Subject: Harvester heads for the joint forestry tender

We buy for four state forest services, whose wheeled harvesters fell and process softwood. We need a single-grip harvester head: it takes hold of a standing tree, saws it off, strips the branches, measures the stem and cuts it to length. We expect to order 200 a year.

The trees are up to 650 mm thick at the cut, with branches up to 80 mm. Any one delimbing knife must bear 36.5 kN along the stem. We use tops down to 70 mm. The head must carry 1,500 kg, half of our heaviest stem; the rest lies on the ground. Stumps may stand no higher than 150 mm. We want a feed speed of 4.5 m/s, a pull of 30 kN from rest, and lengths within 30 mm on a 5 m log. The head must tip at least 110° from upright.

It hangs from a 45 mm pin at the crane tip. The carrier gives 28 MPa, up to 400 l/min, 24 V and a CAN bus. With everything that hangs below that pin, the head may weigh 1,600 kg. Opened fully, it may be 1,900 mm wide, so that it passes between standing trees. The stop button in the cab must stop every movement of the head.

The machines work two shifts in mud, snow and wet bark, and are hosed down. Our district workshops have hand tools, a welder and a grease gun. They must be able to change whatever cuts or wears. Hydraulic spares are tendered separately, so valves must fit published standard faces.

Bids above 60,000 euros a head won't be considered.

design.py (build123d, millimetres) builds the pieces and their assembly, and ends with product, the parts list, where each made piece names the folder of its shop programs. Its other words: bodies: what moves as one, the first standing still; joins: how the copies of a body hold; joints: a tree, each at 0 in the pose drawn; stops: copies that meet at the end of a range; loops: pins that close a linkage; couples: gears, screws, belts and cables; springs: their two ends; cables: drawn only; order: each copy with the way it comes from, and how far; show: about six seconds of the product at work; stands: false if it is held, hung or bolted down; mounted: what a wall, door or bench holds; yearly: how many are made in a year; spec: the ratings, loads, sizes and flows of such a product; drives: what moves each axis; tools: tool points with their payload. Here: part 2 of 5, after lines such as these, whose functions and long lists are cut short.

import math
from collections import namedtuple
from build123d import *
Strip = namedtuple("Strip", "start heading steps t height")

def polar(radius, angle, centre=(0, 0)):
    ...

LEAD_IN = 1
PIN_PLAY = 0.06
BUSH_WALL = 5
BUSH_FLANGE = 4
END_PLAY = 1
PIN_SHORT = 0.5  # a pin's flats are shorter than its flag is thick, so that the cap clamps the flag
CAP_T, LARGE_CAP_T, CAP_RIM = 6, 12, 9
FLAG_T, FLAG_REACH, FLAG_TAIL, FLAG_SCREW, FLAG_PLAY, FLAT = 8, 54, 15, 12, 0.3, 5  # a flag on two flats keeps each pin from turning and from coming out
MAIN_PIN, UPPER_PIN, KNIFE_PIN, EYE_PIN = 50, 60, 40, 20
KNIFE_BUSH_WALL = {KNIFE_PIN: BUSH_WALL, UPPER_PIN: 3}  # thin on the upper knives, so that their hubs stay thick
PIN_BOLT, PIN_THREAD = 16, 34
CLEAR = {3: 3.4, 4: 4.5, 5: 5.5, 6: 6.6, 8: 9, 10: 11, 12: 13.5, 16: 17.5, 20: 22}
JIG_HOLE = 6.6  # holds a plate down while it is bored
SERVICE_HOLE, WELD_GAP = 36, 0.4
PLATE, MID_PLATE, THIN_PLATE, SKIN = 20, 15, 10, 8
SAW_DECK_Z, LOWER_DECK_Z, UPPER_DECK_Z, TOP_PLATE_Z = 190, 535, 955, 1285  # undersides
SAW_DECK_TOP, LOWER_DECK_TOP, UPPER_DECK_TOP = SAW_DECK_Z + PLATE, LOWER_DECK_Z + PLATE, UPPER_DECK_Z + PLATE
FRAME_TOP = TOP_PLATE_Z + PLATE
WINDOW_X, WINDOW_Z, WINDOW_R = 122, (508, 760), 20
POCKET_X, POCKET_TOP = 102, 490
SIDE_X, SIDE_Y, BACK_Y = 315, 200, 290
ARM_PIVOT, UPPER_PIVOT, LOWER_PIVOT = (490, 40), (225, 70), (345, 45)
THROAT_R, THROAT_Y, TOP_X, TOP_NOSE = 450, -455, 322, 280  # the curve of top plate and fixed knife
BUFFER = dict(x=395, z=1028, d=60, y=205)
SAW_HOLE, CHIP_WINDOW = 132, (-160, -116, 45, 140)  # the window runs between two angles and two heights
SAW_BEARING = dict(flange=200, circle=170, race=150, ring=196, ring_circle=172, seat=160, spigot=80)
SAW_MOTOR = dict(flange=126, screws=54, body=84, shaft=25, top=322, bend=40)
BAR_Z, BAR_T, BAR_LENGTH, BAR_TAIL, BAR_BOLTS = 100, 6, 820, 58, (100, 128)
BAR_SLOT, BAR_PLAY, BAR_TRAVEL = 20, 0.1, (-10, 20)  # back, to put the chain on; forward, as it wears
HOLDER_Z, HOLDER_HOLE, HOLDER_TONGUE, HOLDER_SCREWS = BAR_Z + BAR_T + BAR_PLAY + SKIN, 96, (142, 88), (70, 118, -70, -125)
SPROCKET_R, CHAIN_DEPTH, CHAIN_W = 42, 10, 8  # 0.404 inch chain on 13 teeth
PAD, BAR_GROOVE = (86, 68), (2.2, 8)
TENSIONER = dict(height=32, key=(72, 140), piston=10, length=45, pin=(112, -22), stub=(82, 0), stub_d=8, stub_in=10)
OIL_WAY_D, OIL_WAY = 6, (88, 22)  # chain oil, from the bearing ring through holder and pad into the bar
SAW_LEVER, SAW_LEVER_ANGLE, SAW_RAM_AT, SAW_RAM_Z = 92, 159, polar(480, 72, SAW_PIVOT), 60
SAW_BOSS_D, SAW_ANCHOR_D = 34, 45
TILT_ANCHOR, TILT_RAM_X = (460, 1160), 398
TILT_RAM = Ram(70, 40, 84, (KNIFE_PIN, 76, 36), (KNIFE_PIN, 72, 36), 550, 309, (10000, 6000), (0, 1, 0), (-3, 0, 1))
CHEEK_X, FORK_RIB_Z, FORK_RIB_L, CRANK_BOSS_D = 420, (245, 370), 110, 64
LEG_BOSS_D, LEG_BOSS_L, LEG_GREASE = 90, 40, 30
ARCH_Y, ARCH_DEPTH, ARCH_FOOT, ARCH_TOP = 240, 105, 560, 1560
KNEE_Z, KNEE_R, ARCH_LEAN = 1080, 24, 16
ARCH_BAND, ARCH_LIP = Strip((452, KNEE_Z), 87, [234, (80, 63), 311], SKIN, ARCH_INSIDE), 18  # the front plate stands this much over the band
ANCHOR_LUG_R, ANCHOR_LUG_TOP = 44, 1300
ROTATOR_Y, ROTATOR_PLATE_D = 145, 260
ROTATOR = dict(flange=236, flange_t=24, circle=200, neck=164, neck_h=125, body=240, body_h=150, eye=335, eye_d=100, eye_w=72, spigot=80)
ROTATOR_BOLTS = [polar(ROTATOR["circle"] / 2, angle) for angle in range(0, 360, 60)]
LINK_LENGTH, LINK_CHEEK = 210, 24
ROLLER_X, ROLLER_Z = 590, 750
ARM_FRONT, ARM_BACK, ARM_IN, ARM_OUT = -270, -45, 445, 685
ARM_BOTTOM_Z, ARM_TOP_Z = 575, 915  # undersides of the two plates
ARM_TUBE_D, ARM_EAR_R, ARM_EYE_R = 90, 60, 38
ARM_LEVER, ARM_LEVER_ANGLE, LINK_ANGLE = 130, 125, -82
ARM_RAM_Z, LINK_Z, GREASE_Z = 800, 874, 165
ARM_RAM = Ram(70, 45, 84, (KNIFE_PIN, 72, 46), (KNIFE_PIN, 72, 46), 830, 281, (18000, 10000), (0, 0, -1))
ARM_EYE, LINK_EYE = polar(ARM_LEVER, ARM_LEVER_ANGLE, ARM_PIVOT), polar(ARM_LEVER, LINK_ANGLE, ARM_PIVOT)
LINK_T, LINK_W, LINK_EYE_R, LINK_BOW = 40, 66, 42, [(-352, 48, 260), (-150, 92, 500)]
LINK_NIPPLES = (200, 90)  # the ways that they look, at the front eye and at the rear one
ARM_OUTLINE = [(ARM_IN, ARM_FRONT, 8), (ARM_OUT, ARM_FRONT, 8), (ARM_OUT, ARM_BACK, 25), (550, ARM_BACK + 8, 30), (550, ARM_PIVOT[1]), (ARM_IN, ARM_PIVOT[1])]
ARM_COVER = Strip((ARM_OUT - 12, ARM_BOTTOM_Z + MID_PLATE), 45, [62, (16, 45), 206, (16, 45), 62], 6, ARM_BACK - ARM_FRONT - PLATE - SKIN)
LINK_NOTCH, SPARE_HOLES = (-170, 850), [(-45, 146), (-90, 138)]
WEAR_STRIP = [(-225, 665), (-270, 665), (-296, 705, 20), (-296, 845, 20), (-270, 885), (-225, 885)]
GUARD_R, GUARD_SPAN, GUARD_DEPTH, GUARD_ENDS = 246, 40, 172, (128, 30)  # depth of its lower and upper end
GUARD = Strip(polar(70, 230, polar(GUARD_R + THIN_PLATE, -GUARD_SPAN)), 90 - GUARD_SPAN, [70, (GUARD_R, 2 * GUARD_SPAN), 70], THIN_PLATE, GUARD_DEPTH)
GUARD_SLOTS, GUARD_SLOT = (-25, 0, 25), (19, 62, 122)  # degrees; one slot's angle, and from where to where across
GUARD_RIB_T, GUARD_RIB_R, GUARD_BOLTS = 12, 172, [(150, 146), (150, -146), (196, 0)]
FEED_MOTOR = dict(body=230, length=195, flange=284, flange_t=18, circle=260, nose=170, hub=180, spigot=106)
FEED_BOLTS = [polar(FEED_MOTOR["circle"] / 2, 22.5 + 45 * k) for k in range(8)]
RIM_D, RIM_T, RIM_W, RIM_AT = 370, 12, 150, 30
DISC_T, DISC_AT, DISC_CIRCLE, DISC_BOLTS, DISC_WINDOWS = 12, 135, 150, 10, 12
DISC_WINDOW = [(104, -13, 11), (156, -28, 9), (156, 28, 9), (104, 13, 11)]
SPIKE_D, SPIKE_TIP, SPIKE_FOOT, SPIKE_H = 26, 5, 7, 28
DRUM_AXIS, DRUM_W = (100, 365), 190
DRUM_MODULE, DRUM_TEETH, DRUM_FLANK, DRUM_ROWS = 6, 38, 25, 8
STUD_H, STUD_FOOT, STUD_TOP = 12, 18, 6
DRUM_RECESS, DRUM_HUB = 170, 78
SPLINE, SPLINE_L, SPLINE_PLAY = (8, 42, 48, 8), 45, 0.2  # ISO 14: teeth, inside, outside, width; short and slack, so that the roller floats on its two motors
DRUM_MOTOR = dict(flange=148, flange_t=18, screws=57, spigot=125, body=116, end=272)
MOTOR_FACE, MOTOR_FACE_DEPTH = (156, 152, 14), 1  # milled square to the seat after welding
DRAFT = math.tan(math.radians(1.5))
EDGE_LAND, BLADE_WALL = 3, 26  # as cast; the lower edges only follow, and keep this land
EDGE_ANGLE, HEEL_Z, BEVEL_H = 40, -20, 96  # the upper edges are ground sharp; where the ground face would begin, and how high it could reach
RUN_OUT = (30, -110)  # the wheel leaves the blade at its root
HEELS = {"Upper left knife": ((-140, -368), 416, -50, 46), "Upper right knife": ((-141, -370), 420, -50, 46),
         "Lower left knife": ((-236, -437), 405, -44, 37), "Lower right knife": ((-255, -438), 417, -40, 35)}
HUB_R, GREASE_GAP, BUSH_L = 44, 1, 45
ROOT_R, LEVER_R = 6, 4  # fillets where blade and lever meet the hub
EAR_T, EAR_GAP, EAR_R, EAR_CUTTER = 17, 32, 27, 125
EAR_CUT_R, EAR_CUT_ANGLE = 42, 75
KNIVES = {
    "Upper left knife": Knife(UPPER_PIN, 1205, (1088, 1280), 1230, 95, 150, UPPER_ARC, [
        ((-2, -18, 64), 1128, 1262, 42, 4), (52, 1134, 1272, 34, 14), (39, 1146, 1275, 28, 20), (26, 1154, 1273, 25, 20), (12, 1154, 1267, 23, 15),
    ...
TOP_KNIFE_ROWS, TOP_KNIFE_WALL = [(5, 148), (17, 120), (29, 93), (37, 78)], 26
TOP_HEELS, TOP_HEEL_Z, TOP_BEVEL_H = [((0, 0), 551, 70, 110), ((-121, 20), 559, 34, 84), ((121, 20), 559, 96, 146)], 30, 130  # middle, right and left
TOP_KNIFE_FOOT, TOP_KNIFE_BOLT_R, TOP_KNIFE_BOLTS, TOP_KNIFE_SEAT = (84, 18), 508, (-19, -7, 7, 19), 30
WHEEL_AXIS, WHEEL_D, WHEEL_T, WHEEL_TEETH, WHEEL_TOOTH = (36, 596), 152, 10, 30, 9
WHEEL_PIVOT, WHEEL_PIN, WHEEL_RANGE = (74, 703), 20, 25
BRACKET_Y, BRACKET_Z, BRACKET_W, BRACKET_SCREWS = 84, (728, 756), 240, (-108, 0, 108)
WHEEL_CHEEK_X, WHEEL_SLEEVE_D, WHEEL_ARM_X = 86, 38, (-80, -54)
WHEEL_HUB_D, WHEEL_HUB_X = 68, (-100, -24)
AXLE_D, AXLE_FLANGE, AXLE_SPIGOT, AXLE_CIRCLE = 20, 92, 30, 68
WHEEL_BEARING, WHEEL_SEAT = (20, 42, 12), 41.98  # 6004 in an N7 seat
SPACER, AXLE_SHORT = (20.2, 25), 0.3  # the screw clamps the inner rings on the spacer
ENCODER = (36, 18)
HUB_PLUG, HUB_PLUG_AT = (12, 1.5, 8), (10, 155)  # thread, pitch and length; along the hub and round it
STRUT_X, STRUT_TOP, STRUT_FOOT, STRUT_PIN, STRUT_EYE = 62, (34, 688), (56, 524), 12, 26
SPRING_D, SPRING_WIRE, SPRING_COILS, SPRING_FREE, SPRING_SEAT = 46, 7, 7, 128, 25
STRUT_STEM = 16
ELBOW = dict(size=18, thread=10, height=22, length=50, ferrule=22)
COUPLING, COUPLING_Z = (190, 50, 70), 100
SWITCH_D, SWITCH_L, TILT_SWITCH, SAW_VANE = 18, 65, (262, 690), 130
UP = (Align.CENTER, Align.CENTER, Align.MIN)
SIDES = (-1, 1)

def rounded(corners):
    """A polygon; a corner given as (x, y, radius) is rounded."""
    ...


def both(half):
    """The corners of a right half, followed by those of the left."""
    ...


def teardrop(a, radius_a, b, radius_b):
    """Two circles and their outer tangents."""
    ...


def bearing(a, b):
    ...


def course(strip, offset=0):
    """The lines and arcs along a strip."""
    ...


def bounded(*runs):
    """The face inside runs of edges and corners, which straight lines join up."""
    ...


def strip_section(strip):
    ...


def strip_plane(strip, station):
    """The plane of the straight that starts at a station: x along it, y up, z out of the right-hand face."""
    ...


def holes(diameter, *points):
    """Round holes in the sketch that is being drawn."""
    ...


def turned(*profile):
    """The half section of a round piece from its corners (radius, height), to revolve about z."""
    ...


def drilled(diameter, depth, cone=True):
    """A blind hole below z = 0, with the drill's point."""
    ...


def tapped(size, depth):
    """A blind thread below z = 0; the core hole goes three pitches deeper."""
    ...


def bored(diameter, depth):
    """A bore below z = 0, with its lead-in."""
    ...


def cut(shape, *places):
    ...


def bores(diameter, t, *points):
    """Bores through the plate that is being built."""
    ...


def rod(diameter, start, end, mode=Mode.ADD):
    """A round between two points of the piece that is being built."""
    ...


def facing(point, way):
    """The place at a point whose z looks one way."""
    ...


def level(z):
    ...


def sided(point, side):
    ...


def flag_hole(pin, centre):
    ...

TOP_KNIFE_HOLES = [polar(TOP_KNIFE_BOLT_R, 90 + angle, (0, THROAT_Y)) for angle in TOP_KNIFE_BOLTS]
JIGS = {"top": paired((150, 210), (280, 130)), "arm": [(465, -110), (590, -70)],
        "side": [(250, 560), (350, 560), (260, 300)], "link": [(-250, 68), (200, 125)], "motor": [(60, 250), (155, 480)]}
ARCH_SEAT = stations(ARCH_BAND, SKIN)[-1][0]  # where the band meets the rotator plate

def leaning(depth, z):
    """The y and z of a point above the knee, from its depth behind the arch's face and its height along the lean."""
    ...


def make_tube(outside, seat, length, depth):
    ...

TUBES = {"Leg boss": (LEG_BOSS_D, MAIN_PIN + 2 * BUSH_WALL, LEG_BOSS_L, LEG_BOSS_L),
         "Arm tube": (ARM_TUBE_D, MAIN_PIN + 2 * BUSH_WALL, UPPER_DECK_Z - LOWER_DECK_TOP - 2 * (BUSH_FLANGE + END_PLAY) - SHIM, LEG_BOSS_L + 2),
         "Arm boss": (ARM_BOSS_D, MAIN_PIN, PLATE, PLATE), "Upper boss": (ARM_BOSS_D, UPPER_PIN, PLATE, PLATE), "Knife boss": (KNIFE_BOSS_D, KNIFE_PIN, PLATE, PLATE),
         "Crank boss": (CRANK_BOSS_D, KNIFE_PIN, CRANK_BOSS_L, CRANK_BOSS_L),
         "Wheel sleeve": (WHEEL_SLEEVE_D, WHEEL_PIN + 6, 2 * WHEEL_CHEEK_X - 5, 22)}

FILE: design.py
def make_anchor_lug():
    """Holds the head of a tilt cylinder."""
    with BuildPart() as plate:
        with BuildSketch():
            add(rounded([leaning(ARCH_DEPTH, KNEE_Z), polar(ANCHOR_LUG_R, -90, TILT_ANCHOR), polar(ANCHOR_LUG_R, 55, TILT_ANCHOR), leaning(ARCH_DEPTH, ANCHOR_LUG_TOP)]))
            with Locations(TILT_ANCHOR):
                Circle(ANCHOR_LUG_R)
            holes(FLAG_SCREW, flag_hole("Anchor pin", TILT_ANCHOR))
        extrude(amount=MID_PLATE)
        bores(KNIFE_PIN, MID_PLATE, TILT_ANCHOR)
    return plate.part


def make_rotator_plate():
    front, back = (leaning(depth, ARCH_SEAT[1] - drop)[0] - ROTATOR_Y for depth, drop in ((0, -ARCH_LIP), (ARCH_DEPTH, 2 * PLATE)))
    with BuildPart() as plate:
        with BuildSketch():
            Circle(ROTATOR_PLATE_D / 2)
            add(rounded(both([(ARCH_SEAT[0], front), (ARCH_SEAT[0], back)])))
            holes(ROTATOR["spigot"] + 0.4, (0, 0))
            holes(16, *ROTATOR_BOLTS)
        extrude(amount=PLATE)
    return plate.part


def make_rotator_rotor():
    r = ROTATOR
    with BuildPart() as rotor:
        revolve(turned((0, -8), (r["spigot"] / 2, -8), (r["spigot"] / 2, 0), (r["flange"] / 2, 0), (r["flange"] / 2, r["flange_t"]), (r["neck"] / 2, r["flange_t"]),
                       (r["neck"] / 2, r["neck_h"]), (50, r["neck_h"]), (50, r["neck_h"] + 50), (80, r["neck_h"] + 50), (80, r["neck_h"] + 110), (0, r["neck_h"] + 110)))
        for angle in range(30, 360, 60):  # ribs between the bolts
            with Locations(Pos(*polar(r["neck"] / 2 + 8, angle), r["flange_t"]) * Rot(0, 0, angle)):
                Box(44, 34, r["neck_h"] - r["flange_t"] - 8, align=UP)
        with Locations(*ROTATOR_BOLTS):
            Hole(CLEAR[16] / 2)
    return rotor.part


def make_rotator_stator():
    r = ROTATOR
    foot, top, radius = r["neck_h"] + 0.1, r["neck_h"] + r["body_h"], r["body"] / 2
    with BuildPart() as stator:
        revolve(turned((50.05, foot), (radius - 14, foot), (radius, foot + 18), (radius, foot + 60), (radius - 5, foot + 60), (radius - 5, foot + 95), (radius, foot + 95),
                       (radius, top - 22), (radius - 30, top), (0, top), (0, foot + 110), (80.05, foot + 110), (80.05, foot + 49.8), (50.05, foot + 49.8)))
        with BuildSketch(Plane.YZ):
            add(rounded(both([(r["eye_d"] / 2 + 15, top - 5), (r["eye_d"] / 2, r["eye"])])))
            with Locations((0, r["eye"])):
                Circle(r["eye_d"] / 2)
            holes(KNIFE_PIN, (0, r["eye"]))
        extrude(amount=r["eye_w"] / 2, both=True)
        for side in SIDES:
            rod(30, (side * 40, radius - 30, top - 45), (side * 40, radius + 12, top - 45))
    return stator.part


def make_hanger_link():
    """The braked link under the crane tip; its origin is the lower pin."""
    half = ROTATOR["eye_w"] / 2
    with BuildPart() as link:
        with BuildSketch(Plane.YZ):
            add(rounded(both([(48, -48, 44), (48, LINK_LENGTH - 70)])))
            holes(KNIFE_PIN, (0, 0))
        extrude(amount=half + LINK_CHEEK, both=True)
        Box(2 * half, 100, 2 * 58, mode=Mode.SUBTRACT)
        with BuildSketch(Plane.XZ):
            add(rounded(both([(half + LINK_CHEEK, LINK_LENGTH - 90), (half + LINK_CHEEK - 10, LINK_LENGTH + 48, 44)])))
            holes(45, (0, LINK_LENGTH))
        extrude(amount=40, both=True)
        cut(drilled(10, 24, cone=False), *(facing((side * 35, 48, COUPLING_Z), (0, 1, 0)) for side in SIDES))
        cut(drilled(FLAG_SCREW, 18, cone=False), facing((half + LINK_CHEEK, 0, FLAG_REACH), (1, 0, 0)))
    return link.part


def make_buffer():
    with BuildPart() as buffer:
        Cone(BUFFER["d"] / 2, BUFFER["d"] / 2 - 4, ARCH_Y - BUFFER["y"], align=UP)
        cut(drilled(12, 18, cone=False), Rot(180, 0, 0))
    return buffer.part


# ================================================================ roller arms: welded boxes round a pivot tube
ARM_INSIDE = (ARM_BOTTOM_Z + MID_PLATE, ARM_TOP_Z)


def make_arm_top_plate():
    """Both arms have the same plate; only the left one takes the timing link in its front hole."""
    with BuildPart() as plate:
        with BuildSketch():
            add(rounded(ARM_OUTLINE))
            add(teardrop(ARM_PIVOT, ARM_EAR_R, ARM_EYE, ARM_EYE_R))
            holes(ARM_TUBE_D + WELD_GAP, ARM_PIVOT)
            holes(FLAG_SCREW, flag_hole("Link pin", LINK_EYE))
            holes(JIG_HOLE, *JIGS["arm"])
        extrude(amount=MID_PLATE)
        bores(KNIFE_PIN, MID_PLATE, ARM_EYE, LINK_EYE)
    return plate.part


def make_arm_bottom_plate():
    with BuildPart() as plate:
        with BuildSketch():
            add(rounded(ARM_OUTLINE))
            with Locations(ARM_PIVOT):
                Circle(ARM_EAR_R)
            holes(ARM_TUBE_D + WELD_GAP, ARM_PIVOT)
        extrude(amount=MID_PLATE)
    return plate.part


def make_arm_ear():
    with BuildPart() as plate:
        with BuildSketch():
            add(teardrop((0, 0), ARM_EAR_R, (ARM_LEVER, 0), ARM_EYE_R))
            holes(ARM_TUBE_D + WELD_GAP, (0, 0))
            holes(FLAG_SCREW, (ARM_LEVER - FLAG_REACH, 0))
        extrude(amount=MID_PLATE)
        bores(KNIFE_PIN, MID_PLATE, (ARM_LEVER, 0))
    return plate.part


def make_link_lug():
    with BuildPart() as plate:
        with BuildSketch():
            add(teardrop((0, 0), ARM_EAR_R, (ARM_LEVER, 0), ARM_EYE_R - 2))
            holes(ARM_TUBE_D + WELD_GAP, (0, 0))
        extrude(amount=MID_PLATE)
        bores(KNIFE_PIN, MID_PLATE, (ARM_LEVER, 0))
    return plate.part


def make_motor_plate():
    """Its origin is on the roller's axis."""
    inner, outer, (bottom, top) = ARM_IN - ROLLER_X, ARM_OUT - ROLLER_X, (z - ROLLER_Z for z in ARM_INSIDE)
    ear_x, ear_z = GUARD_BOLTS[0]
    with BuildPart() as plate:
        with BuildSketch():
            add(rounded([(inner, bottom), (outer, bottom), (ear_x + 20, -ear_z - 30, 20), (GUARD_BOLTS[2][0] + 32, 0, 40), (ear_x + 20, ear_z + 30, 20), (outer, top), (inner, top)]))
            holes(FEED_MOTOR["body"] + 0.6, (0, 0))
            holes(12, *FEED_BOLTS)
            holes(16, *GUARD_BOLTS)
            holes(14, *SPARE_HOLES)
        extrude(amount=PLATE)
    return plate.part


def make_wear_strip():
    """Keeps the stem off the arm's inner corner."""
    with BuildPart() as plate:
        with BuildSketch():
            add(rounded(WEAR_STRIP))
        extrude(amount=PLATE)
    return plate.part


def make_arm_wall():
    """The timing link passes through its notch."""
    front, (bottom, top) = ARM_FRONT + PLATE, ARM_INSIDE
    with BuildPart() as plate:
        with BuildSketch():
            add(rounded([(front, bottom), (-22, bottom), (-22, LINK_NOTCH[1]), (*LINK_NOTCH, 15), (LINK_NOTCH[0], top), (front, top)]))
        extrude(amount=THIN_PLATE)
    return plate.part


def make_arm_cover():
    with BuildPart() as cover:
        extrude(strip_section(ARM_COVER), ARM_COVER.height)
    return cover.part


def make_arm_back():
    """The motor's hoses pass through its notch."""
    cover, (bottom, top) = course(ARM_COVER), ARM_INSIDE
    with BuildPart() as plate:
        with BuildSketch():
            add(bounded((560, bottom), (ARM_COVER.start[0], bottom), cover, (ARM_COVER.start[0], top), (560, top), (560, ROLLER_Z + 60),
                        (670, ROLLER_Z + 60, 30), (670, ROLLER_Z - 120, 30), (560, ROLLER_Z - 120)))
        extrude(amount=SKIN)
    return plate.part


def make_arm_tube():
    with BuildPart() as tube:
        add(make_tube(*TUBES["Arm tube"]))
        cut(drilled(8, 20, cone=False), facing((ARM_TUBE_D / 2, 0, GREASE_Z), (1, 0, 0)))
    return tube.part


LINK_EYES = [sided(LINK_EYE, -1), ARM_EYE]
LINK_GREASE = [((*polar(LINK_EYE_R, angle, eye), LINK_T / 2), (*polar(1, angle), 0)) for eye, angle in zip(LINK_EYES, LINK_NIPPLES)]


def make_timing_link():
    """Runs from ahead of the left arm's pin to behind the right one's, bowed round the front plate; it bears the whole thrust of the arms' cylinder."""
    line = [LINK_EYES[0], *LINK_BOW, LINK_EYES[1]]
    ways = [bearing(a, b) for a, b in zip(line, line[1:])]
    ways = [ways[0], *((a + b) / 2 for a, b in zip(ways, ways[1:])), ways[-1]]
    flanks = [[(*polar(side * LINK_W / 2, way + 90, point), *point[2:]) for point, way in zip(line, ways)] for side in SIDES]
    with BuildPart() as link:
        with BuildSketch():
            add(rounded(flanks[0] + flanks[1][::-1]))
            with Locations(*LINK_EYES):
                Circle(LINK_EYE_R)
            holes(JIG_HOLE, *JIGS["link"])
        extrude(amount=LINK_T)
        bores(KNIFE_PIN + 2 * BUSH_WALL, LINK_T, *LINK_EYES)
        cut(drilled(8, LINK_EYE_R - KNIFE_PIN / 2, cone=False), *(facing(*way) for way in LINK_GREASE))
    return link.part


def make_guard_band(ends):
    """Its origin is on the roller's axis, in the face of the motor plate."""
    span, start, end = GUARD_SLOT
    tip = GUARD.steps[0]
    with BuildPart() as band:
        extrude(strip_section(GUARD), GUARD_DEPTH)
        for (station, near, far), depth in zip(((0, tip, 0), (2, 0, tip)), ends):  # the front edge falls back toward both ends
            with BuildSketch(strip_plane(GUARD, station)):
                add(rounded([(near, GUARD_DEPTH), (far, depth), (far, GUARD_DEPTH)]))
            extrude(amount=-GUARD.t, mode=Mode.SUBTRACT)
        for angle in GUARD_SLOTS:
            for radius in (GUARD_R - 20, GUARD_R + 20):
                with BuildSketch(Plane(Vector(*polar(radius, angle), (start + end) / 2), x_dir=(0, 0, 1), z_dir=(*polar(1, angle), 0))):
                    half = radius * math.tan(math.radians(span / 2))
                    add(rounded([((start - end) / 2, -half), (0, -half), ((end - start) / 2, -half / 2), ((end - start) / 2, half / 2), (0, half), ((start - end) / 2, half)]))
            loft(ruled=True, mode=Mode.SUBTRACT)
    return band.part


def make_left_guard():
    return make_guard_band(GUARD_ENDS[::-1])


def make_right_guard():
    return make_guard_band(GUARD_ENDS)


def make_guard_rib():
    band = course(GUARD, GUARD.t)
    inner = Edge.make_three_point_arc(*(polar(GUARD_RIB_R, angle) for angle in (54, 0, -54)))
    with BuildPart() as plate:
        with BuildSketch():
            add(bounded(band, (102, 172, 10), [inner], (102, -172, 10)))
            holes(CLEAR[16], *GUARD_BOLTS)
        extrude(amount=GUARD_RIB_T)
    return plate.part


# ---------------------------------------------------------------- feed rollers; z runs forward from the face of the motor plate
DISC_HOLES = [polar(DISC_CIRCLE / 2, 360 * k / DISC_BOLTS) for k in range(DISC_BOLTS)]


def make_feed_motor_case():
    m = FEED_MOTOR
    with BuildPart() as case:
        revolve(turned((0, -m["length"]), (m["body"] / 2 - 12, -m["length"]), (m["body"] / 2 - 3, 12 - m["length"]), (m["body"] / 2 - 3, -30), (m["body"] / 2, -27), (m["body"] / 2, 0),
                       (m["flange"] / 2, 0), (m["flange"] / 2, m["flange_t"]), (m["body"] / 2 - 5, m["flange_t"]), (m["nose"] / 2, 70), (m["nose"] / 2, DISC_AT - 22),
                       (45.05, DISC_AT - 22), (45.05, -20), (70.05, -20), (70.05, -100.1), (0, -100.1)))
        with Locations(*FEED_BOLTS):
            Hole(CLEAR[12] / 2)
    return case.part


def make_feed_motor_hub():
    m = FEED_MOTOR
    with BuildPart() as hub:
        revolve(turned((0, -100), (70, -100), (70, -20.1), (45, -20.1), (45, DISC_AT - 21), (m["hub"] / 2, DISC_AT - 21), (m["hub"] / 2, DISC_AT), (m["spigot"] / 2, DISC_AT),
                       (m["spigot"] / 2, DISC_AT + DISC_T + 4), (m["spigot"] / 2 - 2, DISC_AT + DISC_T + 6), (4, DISC_AT + DISC_T + 6), (0, DISC_AT + DISC_T)))
        cut(drilled(16, 21, cone=False), *((x, y, DISC_AT) for x, y in DISC_HOLES))
    return hub.part


RIM = Strip((RIM_D / 2, 0), 90, [(RIM_D / 2 - RIM_T, 360)], RIM_T, RIM_W)


def make_roller_rim():
    with BuildPart() as rim:
        with BuildSketch():
            Circle(RIM_D / 2)
            holes(RIM_D - 2 * RIM_T, (0, 0))
        extrude(amount=RIM_W)
    return rim.part


def make_roller_disc():
    with BuildPart() as disc:
        with BuildSketch():
            Circle(RIM_D / 2 - RIM_T - 0.2)
            holes(FEED_MOTOR["spigot"] + 0.4, (0, 0))
            holes(CLEAR[16], *DISC_HOLES)
            with PolarLocations(0, DISC_WINDOWS, 15):
                add(rounded(DISC_WINDOW), mode=Mode.SUBTRACT)
        extrude(amount=DISC_T)
    return disc.part


def make_spike():
    with BuildPart() as spike:
        revolve(turned((0, 0), (SPIKE_D / 2, 0), (SPIKE_D / 2, SPIKE_FOOT), (SPIKE_TIP / 2, SPIKE_H), (0, SPIKE_H)))
    return spike.part


# ---------------------------------------------------------------- frame roller; z runs along its axis from the middle
def drum_profile():
    """Half section of the turned blank: rings that the hob then parts into studs."""
    tip, step = DRUM_MODULE * (DRUM_TEETH / 2 + 1), DRUM_W / DRUM_ROWS
    stud = ((STUD_H, -STUD_FOOT / 2), (0, -STUD_TOP / 2), (0, STUD_TOP / 2), (STUD_H, STUD_FOOT / 2))
    rings = [(tip - drop, -DRUM_W / 2 + step * (k + 0.5) + along) for k in range(DRUM_ROWS) for drop, along in stud]
    ends = [(tip - STUD_H, DRUM_W / 2), (DRUM_RECESS / 2, DRUM_W / 2), (DRUM_RECESS / 2, DRUM_HUB), (SPLINE[1] / 2 + LEAD_IN, DRUM_HUB), (SPLINE[1] / 2, DRUM_HUB - LEAD_IN)]
    return rings + ends + [(r, -z) for r, z in reversed(ends)]


def make_frame_roller():
    """The studs are cut from the solid by turning and hobbing."""
    pitch_r, flank = DRUM_MODULE * DRUM_TEETH / 2, math.radians(DRUM_FLANK)
    radii = [pitch_r + DRUM_MODULE * depth for depth in (-1.25, -1, -0.6, 0, 0.6, 1.2)]

    def half_gap(radius):
        roll = math.acos(min(pitch_r * math.cos(flank) / radius, 1))
        return math.degrees(math.pi / 2 / DRUM_TEETH - math.tan(flank) + flank + math.tan(roll) - roll)

    flanks = [[Edge.make_spline([Vector(polar(r, side * half_gap(r))) for r in radii[::-side]])] for side in SIDES]
    with BuildPart() as drum:
        revolve(turned(*drum_profile()))
        with BuildSketch():
            with PolarLocations(0, DRUM_TEETH):
                add(bounded(*flanks))
            with PolarLocations(0, SPLINE[0]):
                Rectangle(SPLINE[2] / 2, SPLINE[3], align=(Align.MIN, Align.CENTER))
        extrude(amount=DRUM_W, both=True, mode=Mode.SUBTRACT)
    return drum.part


DRUM_SEAT, DRUM_NECK = POCKET_X + PLATE - MOTOR_FACE_DEPTH, SPLINE[2] / 2 + 4  # where a motor's flange lies; the radius of its shaft


def make_drum_motor_case():
    m, wall, spigot, bore = DRUM_MOTOR, DRUM_SEAT, (DRUM_MOTOR["spigot"] - PIN_PLAY) / 2, DRUM_NECK + 0.05
    with BuildPart() as case:
        revolve(turned((bore, DRUM_HUB + 3), (48, DRUM_HUB + 3), (spigot - 6, POCKET_X - 6), (spigot, POCKET_X), (spigot, wall),
                       (m["body"] / 2, wall), (m["body"] / 2, m["end"] - 8), (m["body"] / 2 - 8, m["end"]), (0, m["end"]), (0, 200.1), (40.05, 200.1), (40.05, 149.9), (bore, 149.9)))
        with BuildSketch(level(wall)):
            RectangleRounded(m["flange"], m["flange"], 16)
            holes(m["body"] - 2, (0, 0))
            with GridLocations(2 * m["screws"], 2 * m["screws"], 2, 2):
                Circle(CLEAR[12] / 2, mode=Mode.SUBTRACT)
        extrude(amount=m["flange_t"])
    return case.part


def make_drum_motor_shaft():
    teeth, inside, outside, width = (SPLINE[0], *(size - SPLINE_PLAY for size in SPLINE[1:]))
    tip, shoulder = DRUM_HUB - SPLINE_L, DRUM_HUB + END_PLAY / 2
    with BuildPart() as shaft:
        revolve(turned((0, tip - 3), (inside / 2 - 2, tip - 3), (inside / 2, tip - 1), (inside / 2, shoulder), (DRUM_NECK, shoulder), (DRUM_NECK, 150), (40, 150), (40, 200), (0, 200)))
        with BuildSketch(level(tip)):
            with PolarLocations(0, teeth):
                Rectangle(outside / 2, width, align=(Align.MIN, Align.CENTER))
        extrude(amount=shoulder - tip)
    return shaft.part


# ================================================================ knives: sand cast; z = 0 is the parting of the mould
def blended(points, *corners):
    """The face inside a row of points; the corners with these numbers are eased into a curve between their neighbours."""
    kept = [k for k in range(len(points)) if k not in corners]
    return Face(Wire([Edge.make_bezier(*points[a:b + 1]) if b == a + 2 else Edge.make_line(points[a], points[b]) for a, b in zip(kept, kept[1:] + kept[:1])]))


def heel_line(height, centre, radius, start, end, *run_out):
    return Strip(polar(radius, start, centre), start + 90, [(radius, end - start), *run_out], 0, height)


def bevel(heel, z):
    """What the grinder takes: all above the face that rises to the left from a heel line at this height."""
    with BuildPart() as waste:
        with BuildSketch(Plane((*heel.start, z), x_dir=(*polar(1, heel.heading + 90), 0), z_dir=(*polar(1, heel.heading), 0))):
            add(rounded([(0, 0), (heel.height * math.tan(math.radians(EDGE_ANGLE)), heel.height), (0, heel.height)]))
        sweep(path=Pos(0, 0, z) * Wire(course(heel)))
    return waste.part


def blade_section(knife, place, bottom, top, wall, rib):
    """A blade across its length, as cast: smooth inside, a wedge of about 30 degrees at both edges and a rib along the back."""
    x, y, angle = place if isinstance(place, tuple) else (*polar(knife.arc[1], place, knife.arc[0]), place)
    land = EDGE_LAND + max(wall - BLADE_WALL, 0) / 3  # blunter toward the root
    upper, lower = ([(DRAFT * abs(h), h), (DRAFT * abs(h) + land, h), (wall - 0.45 * DRAFT * abs(h), 0.45 * h), (wall - 0.25 * DRAFT * abs(h), 0.25 * h),
                     (wall + rib - 0.2 * DRAFT * abs(h), 0.14 * h)] for h in (top - knife.parting, bottom - knife.parting))
    outline = [(0, 0), *upper, (wall + rib, 0), *lower[::-1]]
    return blended([(*polar(u, angle, (x, y)), z) for u, z in outline], 4, 8)


def knife_casting(knife, stock=0):
    """A knife as it is cast, drawn right-handed; stock is what the hub's ends have for facing."""
    low, high = knife.hub[0] - knife.parting - stock, knife.hub[1] - knife.parting + stock
    eye, lug = polar(knife.lever, knife.lever_angle), EAR_GAP / 2 + EAR_T
    with BuildPart() as casting:
        hub = revolve(turned((0, low), (HUB_R + DRAFT * low * 0.7, low), (HUB_R, 0), (HUB_R - DRAFT * high * 0.7, high), (0, high)))
        blade = loft([blade_section(knife, *row) for row in knife.rows])
        fillet(new_edges(hub, blade, combined=casting.part), ROOT_R)
        for z in (knife.ram_z - knife.parting - lug, 0, knife.ram_z - knife.parting + lug):
            with BuildSketch(level(z)):
                add(teardrop((0, 0), EAR_R + 8 - DRAFT * abs(z), eye, EAR_R - DRAFT * abs(z)))
        body, lever = casting.part, loft(ruled=True)
        fillet(new_edges(body, lever, combined=casting.part), LEVER_R)
    return casting.part


def make_knife(name):
    knife = KNIVES[name]
    low, high, middle = (z - knife.parting for z in (*knife.hub, knife.ram_z))
    eye, seat = polar(knife.lever, knife.lever_angle), knife.pin + 2 * KNIFE_BUSH_WALL[knife.pin]
    with BuildPart() as part:
        add(knife_casting(knife))
        add(bevel(heel_line(BEVEL_H, *HEELS[name], RUN_OUT), HEEL_Z), mode=Mode.SUBTRACT)
        with BuildSketch(level(middle)):  # the fork for the rod's eye, as a side cutter leaves it
            with Locations(*(polar(EAR_CUT_R, knife.lever_angle + turn, eye) for turn in (-EAR_CUT_ANGLE, 0, EAR_CUT_ANGLE))):
                Circle(EAR_CUTTER / 2)
        extrude(amount=EAR_GAP / 2, both=True, mode=Mode.SUBTRACT)
        rod(knife.pin + GREASE_GAP, (0, 0, low), (0, 0, high), Mode.SUBTRACT)
        cut(bored(seat, BUSH_L), Pos(0, 0, high), Pos(0, 0, low) * Rot(180, 0, 0))
        rod(EYE_PIN, (*eye, middle), (*eye, middle + EAR_GAP + EAR_T), Mode.SUBTRACT)
        rod(16, (*eye, middle), (*eye, middle - EAR_GAP - EAR_T), Mode.SUBTRACT)
        cut(drilled(8, HUB_R, cone=False), facing(*knife_nipple(knife)))
        if knife.hand < 0:
            mirror(part.part, Plane.YZ, mode=Mode.REPLACE)
    return part.part


def knife_nipple(knife):
    """Where the grease way enters the hub, and which way it looks; on the right-handed knife."""
    z = sum(knife.hub) / 2 - knife.parting + (45 if knife.ram_z < sum(knife.hub) / 2 else -30) * (knife.lever < 100)
    angle = 215 if knife.lever < 100 else 5
    return (*polar(HUB_R, angle), z), (*polar(1, angle), 0)


def make_upper_left_knife():
    return make_knife("Upper left knife")


def make_upper_right_knife():
    return make_knife("Upper right knife")


def make_lower_left_knife():
    return make_knife("Lower left knife")


def make_lower_right_knife():
    return make_knife("Lower right knife")


def fixed_knife_casting(stock=0):
    """Its origin is the middle of the stem's curve, on the top plate; stock is what the foot has for facing."""
    wall, (foot, foot_t) = TOP_KNIFE_WALL, TOP_KNIFE_FOOT
    rows = [(-angle, height) for angle, height in reversed(TOP_KNIFE_ROWS)] + TOP_KNIFE_ROWS

    def section(angle, height):
        width = foot if abs(angle) < 25 else wall + 8
        outline = [(-DRAFT * stock, -stock), (width + DRAFT * stock, -stock), (width - DRAFT * foot_t, foot_t), (wall + ROOT_R, foot_t), (wall + 0.2, foot_t), (wall, foot_t + ROOT_R),
                   (wall - 3, height - 32), (DRAFT * height + EDGE_LAND, height), (DRAFT * height, height)]
        lean = DRAFT * angle / rows[-1][0]  # gives the ends their draft
        return blended([(*polar(lean * z, 180 - angle, polar(THROAT_R + u, 90 - angle)), z) for u, z in outline], 4)

    with BuildPart() as casting:
        for (a, height_a), (b, height_b) in zip(rows, rows[1:]):
            loft([section(a, height_a), section((a + b) / 2, (height_a + height_b) / 2), section(b, height_b)])
    return casting.part


def make_fixed_knife():
    with BuildPart() as knife:
        add(fixed_knife_casting())
        for heel in TOP_HEELS:
            add(bevel(heel_line(TOP_BEVEL_H, *heel), TOP_HEEL_Z), mode=Mode.SUBTRACT)
        with Locations(*((x, y - THROAT_Y, TOP_KNIFE_FOOT[1]) for x, y in TOP_KNIFE_HOLES)):
            CounterBoreHole(CLEAR[16] / 2, TOP_KNIFE_SEAT / 2, 2)
    return knife.part


# ================================================================ pins, caps and bushes
ARM_EARS = [ARM_RAM_Z - ARM_RAM.rod_eye[2] / 2 - 2 - MID_PLATE, ARM_RAM_Z + ARM_RAM.rod_eye[2] / 2 + 2, LINK_Z - BUSH_FLANGE - MID_PLATE]
ANCHOR_X = [TILT_RAM_X - TILT_RAM.base_eye[2] / 2 - 2 - MID_PLATE, TILT_RAM_X + TILT_RAM.base_eye[2] / 2 + 2]
# Diameter, and the width over the plates that it goes through.
PINS = {"Arm pin": (MAIN_PIN, UPPER_DECK_TOP - LOWER_DECK_Z), "Tilt pin": (MAIN_PIN, CHEEK_X + MID_PLATE - SIDE_X),
        "Upper knife pin": (UPPER_PIN, FRAME_TOP - UPPER_DECK_Z), "Lower knife pin": (KNIFE_PIN, LOWER_DECK_TOP - SAW_DECK_Z),
        "Short pin": (KNIFE_PIN, CHEEK_X + MID_PLATE - SIDE_X), "Ear pin": (KNIFE_PIN, ARM_TOP_Z + MID_PLATE - ARM_EARS[0]),
        "Anchor pin": (KNIFE_PIN, ANCHOR_X[1] + MID_PLATE - ANCHOR_X[0]), "Link pin": (KNIFE_PIN, ARM_TOP_Z + MID_PLATE - ARM_EARS[2])}
# Pin, wall, length in the seat, flange, interference. The bore is larger by the interference, as it closes when the bush is pressed in.
BUSHES = {"Main bush": (MAIN_PIN, BUSH_WALL, LEG_BOSS_L, BUSH_FLANGE, 0.09), "Knife bush": (KNIFE_PIN, BUSH_WALL, BUSH_L - 5, BUSH_FLANGE, 0.08),
          "Upper bush": (UPPER_PIN, KNIFE_BUSH_WALL[UPPER_PIN], BUSH_L - 5, BUSH_FLANGE, 0.09),
          "Link bush": (KNIFE_PIN, BUSH_WALL, LINK_T, BUSH_FLANGE - 1, 0.08),
          "Sleeve bush": (WHEEL_PIN, 3, 20, 2, 0.06)}
BUSH_GREASE_D = 5


def pin_thread(name):
    """Size and depth of the thread in its flatted end."""
    return (PIN_BOLT, PIN_THREAD) if PINS[name][1] > 100 else (12, 22)

def make_pin(name):
    """Its flats stand out of the plates, for the flag; a thicker pin has the head of a main pin."""
    diameter, span = PINS[name]
    head, length = min(diameter, MAIN_PIN), span + FLAG_T - PIN_SHORT
    with BuildPart() as pin:
        Cylinder((diameter - PIN_PLAY) / 2, length, align=UP)
        chamfer(pin.edges().filter_by(GeomType.CIRCLE).sort_by(Axis.Z)[0], 2 * LEAD_IN)
        if diameter > head:
            cut(make_ring(head - PIN_PLAY, diameter + 2, FLAG_T), Pos(0, 0, span))
        with Locations(*((0, side * head / 2, span) for side in SIDES)):
            Box(head, 2 * FLAT, FLAG_T, align=UP, mode=Mode.SUBTRACT)
        cut(tapped(*pin_thread(name)), Pos(0, 0, length))
    return pin.part


def make_arm_pin():
    return make_pin("Arm pin")


def make_tilt_pin():
    return make_pin("Tilt pin")


def make_upper_knife_pin():
    return make_pin("Upper knife pin")


def make_lower_knife_pin():
    return make_pin("Lower knife pin")


def make_short_pin():
    return make_pin("Short pin")


def make_ear_pin():
    return make_pin("Ear pin")


def make_anchor_pin():
    return make_pin("Anchor pin")


def make_link_pin():
    return make_pin("Link pin")


def make_flag(pin):
    with BuildSketch() as seat:
        Circle((pin + FLAG_PLAY) / 2)
        Rectangle(2 * pin, pin - 2 * FLAT + FLAG_PLAY, mode=Mode.INTERSECT)
    with BuildPart() as flag:
        with BuildSketch():
            add(teardrop((0, 0), pin / 2 + CAP_RIM, (FLAG_REACH, 0), FLAG_TAIL))
            add(seat.sketch, mode=Mode.SUBTRACT)
            holes(CLEAR[FLAG_SCREW], (FLAG_REACH, 0))
        extrude(amount=FLAG_T)
    return flag.part


def make_large_flag():
    return make_flag(MAIN_PIN)


def make_small_flag():
    return make_flag(KNIFE_PIN)


def make_cap(pin, bolt, t=CAP_T):
    with BuildPart() as cap:
        with BuildSketch():
            Circle(pin / 2 + CAP_RIM)
            holes(CLEAR[bolt], (0, 0))
        extrude(amount=t)
    return cap.part


def make_large_cap():
    return make_cap(MAIN_PIN, PIN_BOLT, LARGE_CAP_T)


def make_small_cap():
    return make_cap(KNIFE_PIN, PIN_BOLT)


def make_anchor_cap():
    return make_cap(KNIFE_PIN, 12)


def bush_profile(name):
    """Half section of a flanged bush; the flange stands on z = 0."""
    pin, wall, length, flange, press = BUSHES[name]
    bore, seat, collar, lead = (pin + press) / 2, (pin + press) / 2 + wall, pin / 2 + 2 * wall + wall // 2, LEAD_IN * 0.8
    return [(bore + lead, flange), (collar, flange), (collar, 0), (seat, 0), (seat, lead - length), (seat - lead, -length), (bore, -length), (bore, flange - lead)]


def make_bush(name):
    with BuildPart() as bush:
        revolve(turned(*bush_profile(name)))
    return bush.part


def make_main_bush():
    """In a leg of the arch its hole lies under the grease nipple."""
    with BuildPart() as bush:
        add(make_bush("Main bush"))
        rod(BUSH_GREASE_D, (0, 0, -LEG_GREASE), (MAIN_PIN, 0, -LEG_GREASE), Mode.SUBTRACT)
    return bush.part


def make_knife_bush():
    return make_bush("Knife bush")


def make_upper_bush():
    return make_bush("Upper bush")


def make_link_bush():
    """Its hole lies under the grease nipple."""
    with BuildPart() as bush:
        add(make_bush("Link bush"))
        rod(BUSH_GREASE_D, (0, 0, -LINK_T / 2), (KNIFE_PIN, 0, -LINK_T / 2), Mode.SUBTRACT)
    return bush.part


def make_sleeve_bush():
    return make_bush("Sleeve bush")


# ================================================================ bought cylinders: the base eye is the barrel's origin, the rod runs along x
def ram_room(ram):
    """Where the bore begins, how long the piston is and where the barrel ends."""
    return ram.base_eye[1] / 2 + ram.tube / 2 + 6, 30, ram.shut - ram.rod_eye[1] / 2 - 30


def ram_ports(ram):
    start, _, end = ram_room(ram)
    height = max(ram.tube / 2 + 6, ram.bore / 2 + ELBOW["thread"] + 2 if ram.elbows else 0)
    return [Vector(x, 0, 0) + Vector(ram.ports) * height for x in (start + 26, end - 30)]


def make_barrel(ram):
    pin, eye, width = ram.base_eye
    start, piston, end = ram_room(ram)
    neck = start - 6 if width < ram.tube else pin / 2 + 4
    with BuildPart() as barrel:
        Cylinder(eye / 2, width)
        with Locations((eye / 4, 0, 0)):
            Box(neck, 0.7 * eye, min(width, ram.tube) - 4, align=(Align.MIN, Align.CENTER, Align.CENTER))
        rod(ram.tube, (neck, 0, 0), (end, 0, 0))
        if width > ram.tube:  # a long eye has a sunk grease point
            rod(28, (0, 0, 0), (0, -eye / 2 - 3, 0))
            rod(14, (0, 6 - eye / 2, 0), (0, -eye, 0), Mode.SUBTRACT)
        for port in ram_ports(ram):
            rod(26 if ram.elbows else 22, (port.X, 0, 0), port)
            if ram.elbows:
                cut(drilled(ELBOW["size"], ELBOW["thread"] + 1, cone=False), facing(port, ram.ports))
        rod(ram.bore, (start, 0, 0), (start + piston + ram.stroke, 0, 0), Mode.SUBTRACT)
        rod(ram.rod + 0.1, (start + 1, 0, 0), (end, 0, 0), Mode.SUBTRACT)
        Hole(pin / 2)
    return barrel.part


def make_ram_rod(ram):
    """Its origin is its own eye."""
    pin, eye, width = ram.rod_eye
    start, piston, _ = ram_room(ram)
    with BuildPart() as plunger:
        Cylinder(eye / 2, width)
        rod(min(ram.rod, width - 2), (-eye / 2 - 22, 0, 0), (-pin / 2 - 3, 0, 0))
        rod(ram.rod, (start - ram.shut, 0, 0), (-eye / 2 - 20, 0, 0))
        rod(ram.bore - 0.1, (start - ram.shut, 0, 0), (start + piston - ram.shut, 0, 0))
        Hole(pin / 2)
    return plunger.part


# ================================================================ measuring unit; plates are drawn in y and z
STRUT_LENGTH = math.dist(STRUT_TOP, STRUT_FOOT)
SPRING_FITTED = STRUT_LENGTH - 2 * SPRING_SEAT
STRUT_TRAVEL = STRUT_LENGTH - math.dist(STRUT_FOOT, polar(math.dist(WHEEL_PIVOT, STRUT_TOP), bearing(WHEEL_PIVOT, STRUT_TOP) + WHEEL_RANGE, WHEEL_PIVOT))
WHEEL_SCREWS = [polar(AXLE_CIRCLE / 2, 60 * k) for k in range(6)]
HUB_L = WHEEL_HUB_X[1] - WHEEL_HUB_X[0]
HUB_SEATS = (WHEEL_BEARING[2], 22)  # depth of the outer seat, and of the shoulder between the bearings
HUB_SCREWS = [polar(27.5, 120 * k) for k in range(3)]


def make_bracket_bar():
    with BuildPart() as bar:
        with BuildSketch():
            add(rounded(both([(BRACKET_W / 2 - 1, BRACKET_Z[0], 4), (BRACKET_W / 2 - 1, BRACKET_Z[1], 10)])))
            holes(CLEAR[10], *((x, sum(BRACKET_Z) / 2) for x in BRACKET_SCREWS))
        extrude(amount=MID_PLATE)
    return bar.part


def make_bracket_cheek():
    y, z = WHEEL_PIVOT
    with BuildPart() as plate:
        with BuildSketch():
            add(rounded([(y - 22, z), (y + 22, z), (y + 22, BRACKET_Z[0]), (BRACKET_Y, BRACKET_Z[0]), (BRACKET_Y, BRACKET_Z[1] - 6), (y - 16, BRACKET_Z[1] - 6, 8)]))
            with Locations(WHEEL_PIVOT):
                Circle(22)
            holes(WHEEL_PIN, WHEEL_PIVOT)
        extrude(amount=THIN_PLATE)
    return plate.part


def make_wheel_arm():
    """Its tail rests on the bracket while the wheel is out."""
    with BuildPart() as plate:
        with BuildSketch():
            add(teardrop(WHEEL_AXIS, WHEEL_HUB_D / 2 + 9, WHEEL_PIVOT, WHEEL_SLEEVE_D / 2 + 8))
            add(rounded([(WHEEL_PIVOT[0] - 22, WHEEL_PIVOT[1]), (BRACKET_Y, WHEEL_PIVOT[1]), (BRACKET_Y, BRACKET_Z[0] + 18), (BRACKET_Y - 16, BRACKET_Z[0] + 18, 6)]))
            holes(WHEEL_HUB_D + 0.3, WHEEL_AXIS)
            holes(WHEEL_SLEEVE_D + 0.3, WHEEL_PIVOT)
        extrude(amount=THIN_PLATE)
    return plate.part


def make_spring_lever():
    with BuildPart() as plate:
        with BuildSketch():
            add(teardrop(WHEEL_PIVOT, WHEEL_SLEEVE_D / 2 + 6, STRUT_TOP, STRUT_EYE / 2))
            holes(WHEEL_SLEEVE_D + 0.3, WHEEL_PIVOT)
            holes(STRUT_PIN, STRUT_TOP)
        extrude(amount=6)
    return plate.part


def make_strut_lug():
    with BuildPart() as plate:
        with BuildSketch():
            add(rounded([(PLATE, POCKET_TOP + 1), (STRUT_FOOT[0] - 10, POCKET_TOP + 1), polar(STRUT_EYE / 2, -25, STRUT_FOOT), polar(STRUT_EYE / 2, 125, STRUT_FOOT), (PLATE, WINDOW_Z[0])]))
            with Locations(STRUT_FOOT):
                Circle(STRUT_EYE / 2)
            holes(STRUT_PIN, STRUT_FOOT)
        extrude(amount=6)
    return plate.part


def make_wheel_sleeve():
    return make_tube(*TUBES["Wheel sleeve"])


def hub_profile():
    """Half section of the wheel's hub: the encoder's room is at z = 0, the wheel beyond the far end."""
    outer, seat = WHEEL_HUB_D / 2, WHEEL_SEAT / 2
    shoulder = HUB_L - HUB_SEATS[0]
    return [(seat + 0.5, 0), (outer - LEAD_IN, 0), (outer, LEAD_IN), (outer, HUB_L - LEAD_IN), (outer - LEAD_IN, HUB_L), (seat + 0.5, HUB_L), (seat, HUB_L - 0.5), (seat, shoulder),
            (seat - 3, shoulder), (seat - 3, shoulder - HUB_SEATS[1]), (seat, shoulder - HUB_SEATS[1]), (seat, 0.5)]


HUB_PLUG_WAY = Vector(polar(1, HUB_PLUG_AT[1]))
HUB_PLUG_SEAT = HUB_PLUG_WAY * WHEEL_HUB_D / 2 + Vector(0, 0, HUB_PLUG_AT[0])


def make_wheel_hub():
    with BuildPart() as hub:
        revolve(turned(*hub_profile()))
        cut(tapped(5, 12), *(Pos(x, y, 0) * Rot(180, 0, 0) for x, y in HUB_SCREWS))
        cut(drilled(HUB_PLUG[0], WHEEL_HUB_D / 2, cone=False), facing(HUB_PLUG_SEAT, HUB_PLUG_WAY))
    return hub.part


def make_hub_plug():
    with BuildPart() as plug:
        Cylinder(HUB_PLUG[0] / 2, HUB_PLUG[2], align=(Align.CENTER, Align.CENTER, Align.MAX))
        with BuildSketch():
            RegularPolygon(3, 6, major_radius=False)
        extrude(amount=-4, mode=Mode.SUBTRACT)
    return plug.part


AXLE_L = HUB_SEATS[0] + HUB_SEATS[1] + WHEEL_BEARING[2]


def axle_profile():
    """Half section of the axle; its shoulder on the bearing is at z = 0."""
    flange, end = -WHEEL_T / 2 - WHEEL_HUB_X[1], AXLE_SHORT - AXLE_L
    return [(0, end), (AXLE_D / 2 - LEAD_IN, end), (AXLE_D / 2, end + LEAD_IN), (AXLE_D / 2, 0), (13, 0), (13, 4), (AXLE_FLANGE / 2 - LEAD_IN, 4), (AXLE_FLANGE / 2, 4 + LEAD_IN),
            (AXLE_FLANGE / 2, flange), (AXLE_SPIGOT / 2, flange), (AXLE_SPIGOT / 2, flange + WHEEL_T - LEAD_IN), (AXLE_SPIGOT / 2 - LEAD_IN, flange + WHEEL_T), (0, flange + WHEEL_T)]


def make_wheel_axle():
    with BuildPart() as axle:
        revolve(turned(*axle_profile()))
        cut(tapped(8, 18), Pos(0, 0, AXLE_SHORT - AXLE_L) * Rot(180, 0, 0))
        with Locations(*WHEEL_SCREWS):
            Hole(3)
    return axle.part


def spacer_profile():
    inner, outer = (d / 2 for d in SPACER)
    return [(inner + 0.5, 0), (outer, 0), (outer, HUB_SEATS[1]), (inner + 0.5, HUB_SEATS[1]), (inner, HUB_SEATS[1] - 0.5), (inner, 0.5)]


def make_wheel_spacer():
    with BuildPart() as spacer:
        revolve(turned(*spacer_profile()))
    return spacer.part


def make_measuring_wheel():
    step = 360 / WHEEL_TEETH
    tooth = ((WHEEL_TOOTH, -0.4), (0, -0.06), (0, 0.06), (WHEEL_TOOTH, 0.4))
    with BuildPart() as wheel:
        with BuildSketch():
            add(rounded([polar(WHEEL_D / 2 - drop, step * (k + turn)) for k in range(WHEEL_TEETH) for drop, turn in tooth]))
            holes(AXLE_SPIGOT + 0.3, (0, 0))
            holes(CLEAR[6], *WHEEL_SCREWS)
        extrude(amount=WHEEL_T)
    return wheel.part


def make_encoder_magnet():
    """Clamps the inner bearing; a countersunk screw holds it to the axle."""
    with BuildPart() as magnet:
        Cylinder(13, 7, align=UP)
        with Locations((0, 0, 7)):
            CounterSinkHole(4.2, 9, counter_sink_angle=90)
    return magnet.part


def make_encoder():
    """Closes the hub; z = 0 is the hub's end."""
    with BuildPart() as encoder:
        revolve(turned((0, -ENCODER[1]), (WHEEL_BEARING[1] / 2 - 0.1, -ENCODER[1]), (WHEEL_BEARING[1] / 2 - 0.1, 0), (WHEEL_HUB_D / 2, 0), (WHEEL_HUB_D / 2, 5), (ENCODER[0] / 2, 5), (ENCODER[0] / 2, 12), (0, 12)))
        with Locations(*((x, -y) for x, y in HUB_SCREWS)):
            Hole(CLEAR[5] / 2)
    return encoder.part


def strut_profiles():
    """Half sections of the spring's rod and seat, each with its pin at z = 0; the stem bottoms in the seat at full travel."""
    eye, collar, guide = STRUT_EYE / 2, SPRING_D / 2, SPRING_D / 2 - SPRING_WIRE - 2
    floor, mouth = SPRING_SEAT, SPRING_SEAT + 62
    tip = STRUT_LENGTH - floor - STRUT_TRAVEL
    head = [(0, -eye), (eye - 3, -eye), (eye, 3 - eye), (eye, SPRING_SEAT - 5), (collar, SPRING_SEAT - 5), (collar, SPRING_SEAT), (guide, SPRING_SEAT)]
    stem = (STRUT_STEM - 0.1) / 2
    return ([*head, (guide, SPRING_SEAT + 8), (stem, SPRING_SEAT + 8), (stem, tip - LEAD_IN), (stem - LEAD_IN, tip), (0, tip)],
            [*head, (guide, mouth - LEAD_IN), (guide - LEAD_IN, mouth), (STRUT_STEM / 2, mouth), (STRUT_STEM / 2, floor), (0, floor)])


def make_strut_end(profile):
    with BuildPart() as end:
        revolve(turned(*profile))
        rod(STRUT_PIN, (-STRUT_EYE, 0, 0), (STRUT_EYE, 0, 0), Mode.SUBTRACT)
    return end.part


def make_spring_rod():
    return make_strut_end(strut_profiles()[0])


def make_spring_seat():
    return make_strut_end(strut_profiles()[1])


def make_wheel_spring():
    with BuildPart() as spring:
        Cylinder(SPRING_D / 2, SPRING_FITTED, align=UP)
        Hole(SPRING_D / 2 - SPRING_WIRE)
    return spring.part


STRUT_FORK = STRUT_EYE + 2 + 2 * 6
# Diameter, grip, and the groove of its DIN 6799 clip (diameter, width).
CLIP_PINS = {"Strut pin": (STRUT_PIN, STRUT_FORK + 0.3, (9, 1.15)), "Wheel pin": (WHEEL_PIN, 2 * (WHEEL_CHEEK_X + THIN_PLATE) + 0.3, (12, 1.35))}


def clip_pin_profile(name):
    """Half section of a headed pin; the head stands on z = 0."""
    diameter, grip, (groove, width) = CLIP_PINS[name]
    r, tail = (diameter - PIN_PLAY) / 2, groove / 2 + 1.5
    return [(0, 4), (r + 3, 4), (r + 3, 0), (r, 0), (r, -grip), (groove / 2, -grip), (groove / 2, -grip - width), (min(tail, r), -grip - width),
            (min(tail, r), -grip - width - 2.5), (min(tail, r) - LEAD_IN, -grip - width - 3.5), (0, -grip - width - 3.5)]


def make_strut_pin():
    with BuildPart() as pin:
        revolve(turned(*clip_pin_profile("Strut pin")))
    return pin.part


def make_wheel_pin():
    with BuildPart() as pin:
        revolve(turned(*clip_pin_profile("Wheel pin")))
    return pin.part


# ================================================================ saw; x runs along the bar from the sprocket, heights are those in the head
HOLDER_HOLES = [polar(SAW_BEARING["ring_circle"] / 2, angle) for angle in HOLDER_SCREWS]
BAR_HOLES = [(x, 0) for x in BAR_BOLTS]
RING_Z = HOLDER_Z + MID_PLATE


def make_saw_bearing_housing():
    b, race = SAW_BEARING, SAW_BEARING["race"] / 2
    with BuildPart() as housing:
        revolve(turned((b["spigot"] / 2, RING_Z + 3), (race, RING_Z + 3), (race, 145), (race + 5, 145), (race + 5, 160), (race, 160), (race, SAW_DECK_Z - 16), (b["flange"] / 2, SAW_DECK_Z - 16),
                       (b["flange"] / 2, SAW_DECK_Z), (SAW_HOLE / 2 - 1, SAW_DECK_Z), (SAW_HOLE / 2 - 1, b["seat"]), (b["spigot"] / 2, b["seat"])))
        cut(drilled(10, 16, cone=False), *((*polar(b["circle"] / 2, 30 + 60 * k), SAW_DECK_Z) for k in range(6)))
        cut(drilled(10, 22, cone=False), *((0, side * SAW_MOTOR["screws"], b["seat"]) for side in SIDES))
    return housing.part


def make_saw_bearing_ring():
    """Its vane passes 3 under the two limit switches; the oil for the chain and for the tensioner leaves through its underside."""
    b, race = SAW_BEARING, SAW_BEARING["race"] / 2 + 0.05
    with BuildPart() as ring:
        revolve(turned((race, RING_Z), (b["ring"] / 2, RING_Z), (b["ring"] / 2, SAW_DECK_Z - 18), (race, SAW_DECK_Z - 18), (race, 160.1), (race + 5, 160.1), (race + 5, 144.9), (race, 144.9)))
        with Locations(Rot(0, 0, SAW_VANE) * Pos(b["ring"] / 2 - 4, 0, SAW_DECK_Z - 26)):
            Box(28, 22, 8, align=(Align.MIN, Align.CENTER, Align.MIN))
        cut(drilled(10, 18, cone=False), *(Pos(x, y, RING_Z) * Rot(180, 0, 0) for x, y in HOLDER_HOLES))
        cut(drilled(OIL_WAY_D, 18), Pos(*OIL_WAY, RING_Z) * Rot(180, 0, 0))
        cut(drilled(TENSIONER["stub_d"], 18), Pos(*TENSIONER["stub"], RING_Z) * Rot(180, 0, 0))
    return ring.part


def make_saw_motor_case():
    m, seat = SAW_MOTOR, SAW_BEARING["seat"]
    knee = Vector(0, 0, seat + 78)
    with BuildPart() as case:
        revolve(turned((m["shaft"] / 2 + 0.05, seat - 12), (SAW_BEARING["spigot"] / 2 - 0.05, seat - 12), (SAW_BEARING["spigot"] / 2 - 0.05, seat), (m["flange"] / 2, seat), (m["flange"] / 2, seat + 14),
                       (m["body"] / 2, seat + 14), (m["body"] / 2, knee.Z + 14), (0, knee.Z + 14), (0, seat + 40.1), (25.05, seat + 40.1), (25.05, seat + 19.9), (m["shaft"] / 2 + 0.05, seat + 19.9)))
        rod(m["body"] - 6, knee, knee + Vector(math.sin(math.radians(m["bend"])), 0, math.cos(math.radians(m["bend"]))) * 70)
        with Locations((58, 0, m["top"] - 40)):
            Box(50, 84, 72)
        with Locations(*((0, side * m["screws"]) for side in SIDES)):
            Hole(CLEAR[10] / 2)
    return case.part


def make_saw_motor_shaft():
    """Comes with its key."""
    radius, seat, end = SAW_MOTOR["shaft"] / 2, SAW_BEARING["seat"], BAR_Z - 2.5
    with BuildPart() as shaft:
        revolve(turned((0, end), (radius - 3.5, end), (radius - 2.5, end + 1), (radius - 2.5, end + 24), (radius, end + 24), (radius, seat + 20), (25, seat + 20), (25, seat + 40), (0, seat + 40)))
        with Locations((radius - 3, 0, end + 2)):
            Box(6, 5.96, 20, align=UP)
        cut(drilled(8, 20, cone=False), Pos(0, 0, end) * Rot(180, 0, 0))
    return shaft.part


def make_sprocket():
    bore, end = SAW_MOTOR["shaft"] / 2 - 2.5, BAR_Z - 3
    with BuildPart() as sprocket:
        revolve(turned((bore, end), (SPROCKET_R, end), (SPROCKET_R, end + 12), (20, end + 12), (20, end + 24.5), (bore, end + 24.5)))
        with Locations((bore - 1, 0, end)):
            Box(7.6, 6, 25, align=UP, mode=Mode.SUBTRACT)
    return sprocket.part


def make_bar_holder():
    length, width = HOLDER_TONGUE
    with BuildPart() as plate:
        with BuildSketch():
            Circle(SAW_BEARING["ring"] / 2 + 2)
            add(rounded([(0, -width / 2), (length, -width / 2, 5), (length, width / 2, 5), (0, width / 2)]))
            with Locations(polar(SAW_LEVER, SAW_LEVER_ANGLE)):
                Circle(SAW_BOSS_D / 2 + 8)
            holes(HOLDER_HOLE, (0, 0))
            holes(CLEAR[10], *HOLDER_HOLES)
            holes(12, *BAR_HOLES)
            holes(OIL_WAY_D, OIL_WAY)
            holes(CLEAR[TENSIONER["stub_d"]], TENSIONER["stub"])
        extrude(amount=MID_PLATE)
    return plate.part


def pad_outline():
    with BuildSketch() as outline:
        with Locations((HOLDER_TONGUE[0] - PAD[0] / 2, 0)):
            RectangleRounded(*PAD, 8)
    return outline.sketch


def make_bar_pad():
    """The bar slides between it and the tensioner."""
    with BuildPart() as pad:
        with BuildSketch():
            add(pad_outline())
            holes(CLEAR[12], *BAR_HOLES)
            holes(OIL_WAY_D, OIL_WAY)
            holes(CLEAR[TENSIONER["stub_d"]], TENSIONER["stub"])
        extrude(amount=SKIN)
    return pad.part


TENSIONER_Z = BAR_Z - BAR_PLAY - TENSIONER["height"]
PISTON_Z = TENSIONER_Z + TENSIONER["height"] / 2


def make_tensioner_body():
    """Its key guides the bar and is bolted up against the pad; its stub plugs into the bearing's oil duct with an O-ring."""
    t, (x, y), (back, forward) = TENSIONER, TENSIONER["pin"], BAR_TRAVEL
    with BuildPart() as body:
        with BuildSketch(level(TENSIONER_Z)):
            add(pad_outline())
        extrude(amount=t["height"])
        with BuildSketch(level(BAR_Z - BAR_PLAY)):
            with Locations((sum(t["key"]) / 2, 0)):
                SlotOverall(t["key"][1] - t["key"][0], BAR_SLOT - 2 * BAR_PLAY)
        extrude(amount=BAR_T + 2 * BAR_PLAY)
        rod(t["stub_d"] - PIN_PLAY, (*t["stub"], BAR_Z), (*t["stub"], RING_Z + t["stub_in"]))
        rod(t["piston"], (x + t["piston"] / 2 - t["length"] + back, y, PISTON_Z), (x + t["piston"] / 2 + forward + 1, y, PISTON_Z), Mode.SUBTRACT)
        with BuildSketch(level(PISTON_Z)):
            with Locations((x + (back + forward) / 2, y)):
                SlotCenterToCenter(forward - back + 1, t["piston"] - 1)
        extrude(amount=t["height"] / 2, mode=Mode.SUBTRACT)
        with Locations(*BAR_HOLES):
            Hole(CLEAR[12] / 2)
    return body.part


def make_tensioner_piston():
    """Its pin pushes the bar out."""
    t, (x, y) = TENSIONER, TENSIONER["pin"]
    with BuildPart() as piston:
        rod(t["piston"] - 0.1, (x + t["piston"] / 2 - t["length"], y, PISTON_Z), (x + t["piston"] / 2, y, PISTON_Z))
        rod(t["piston"] - 2, (x, y, PISTON_Z), (x, y, BAR_Z + BAR_T - 0.5))
    return piston.part
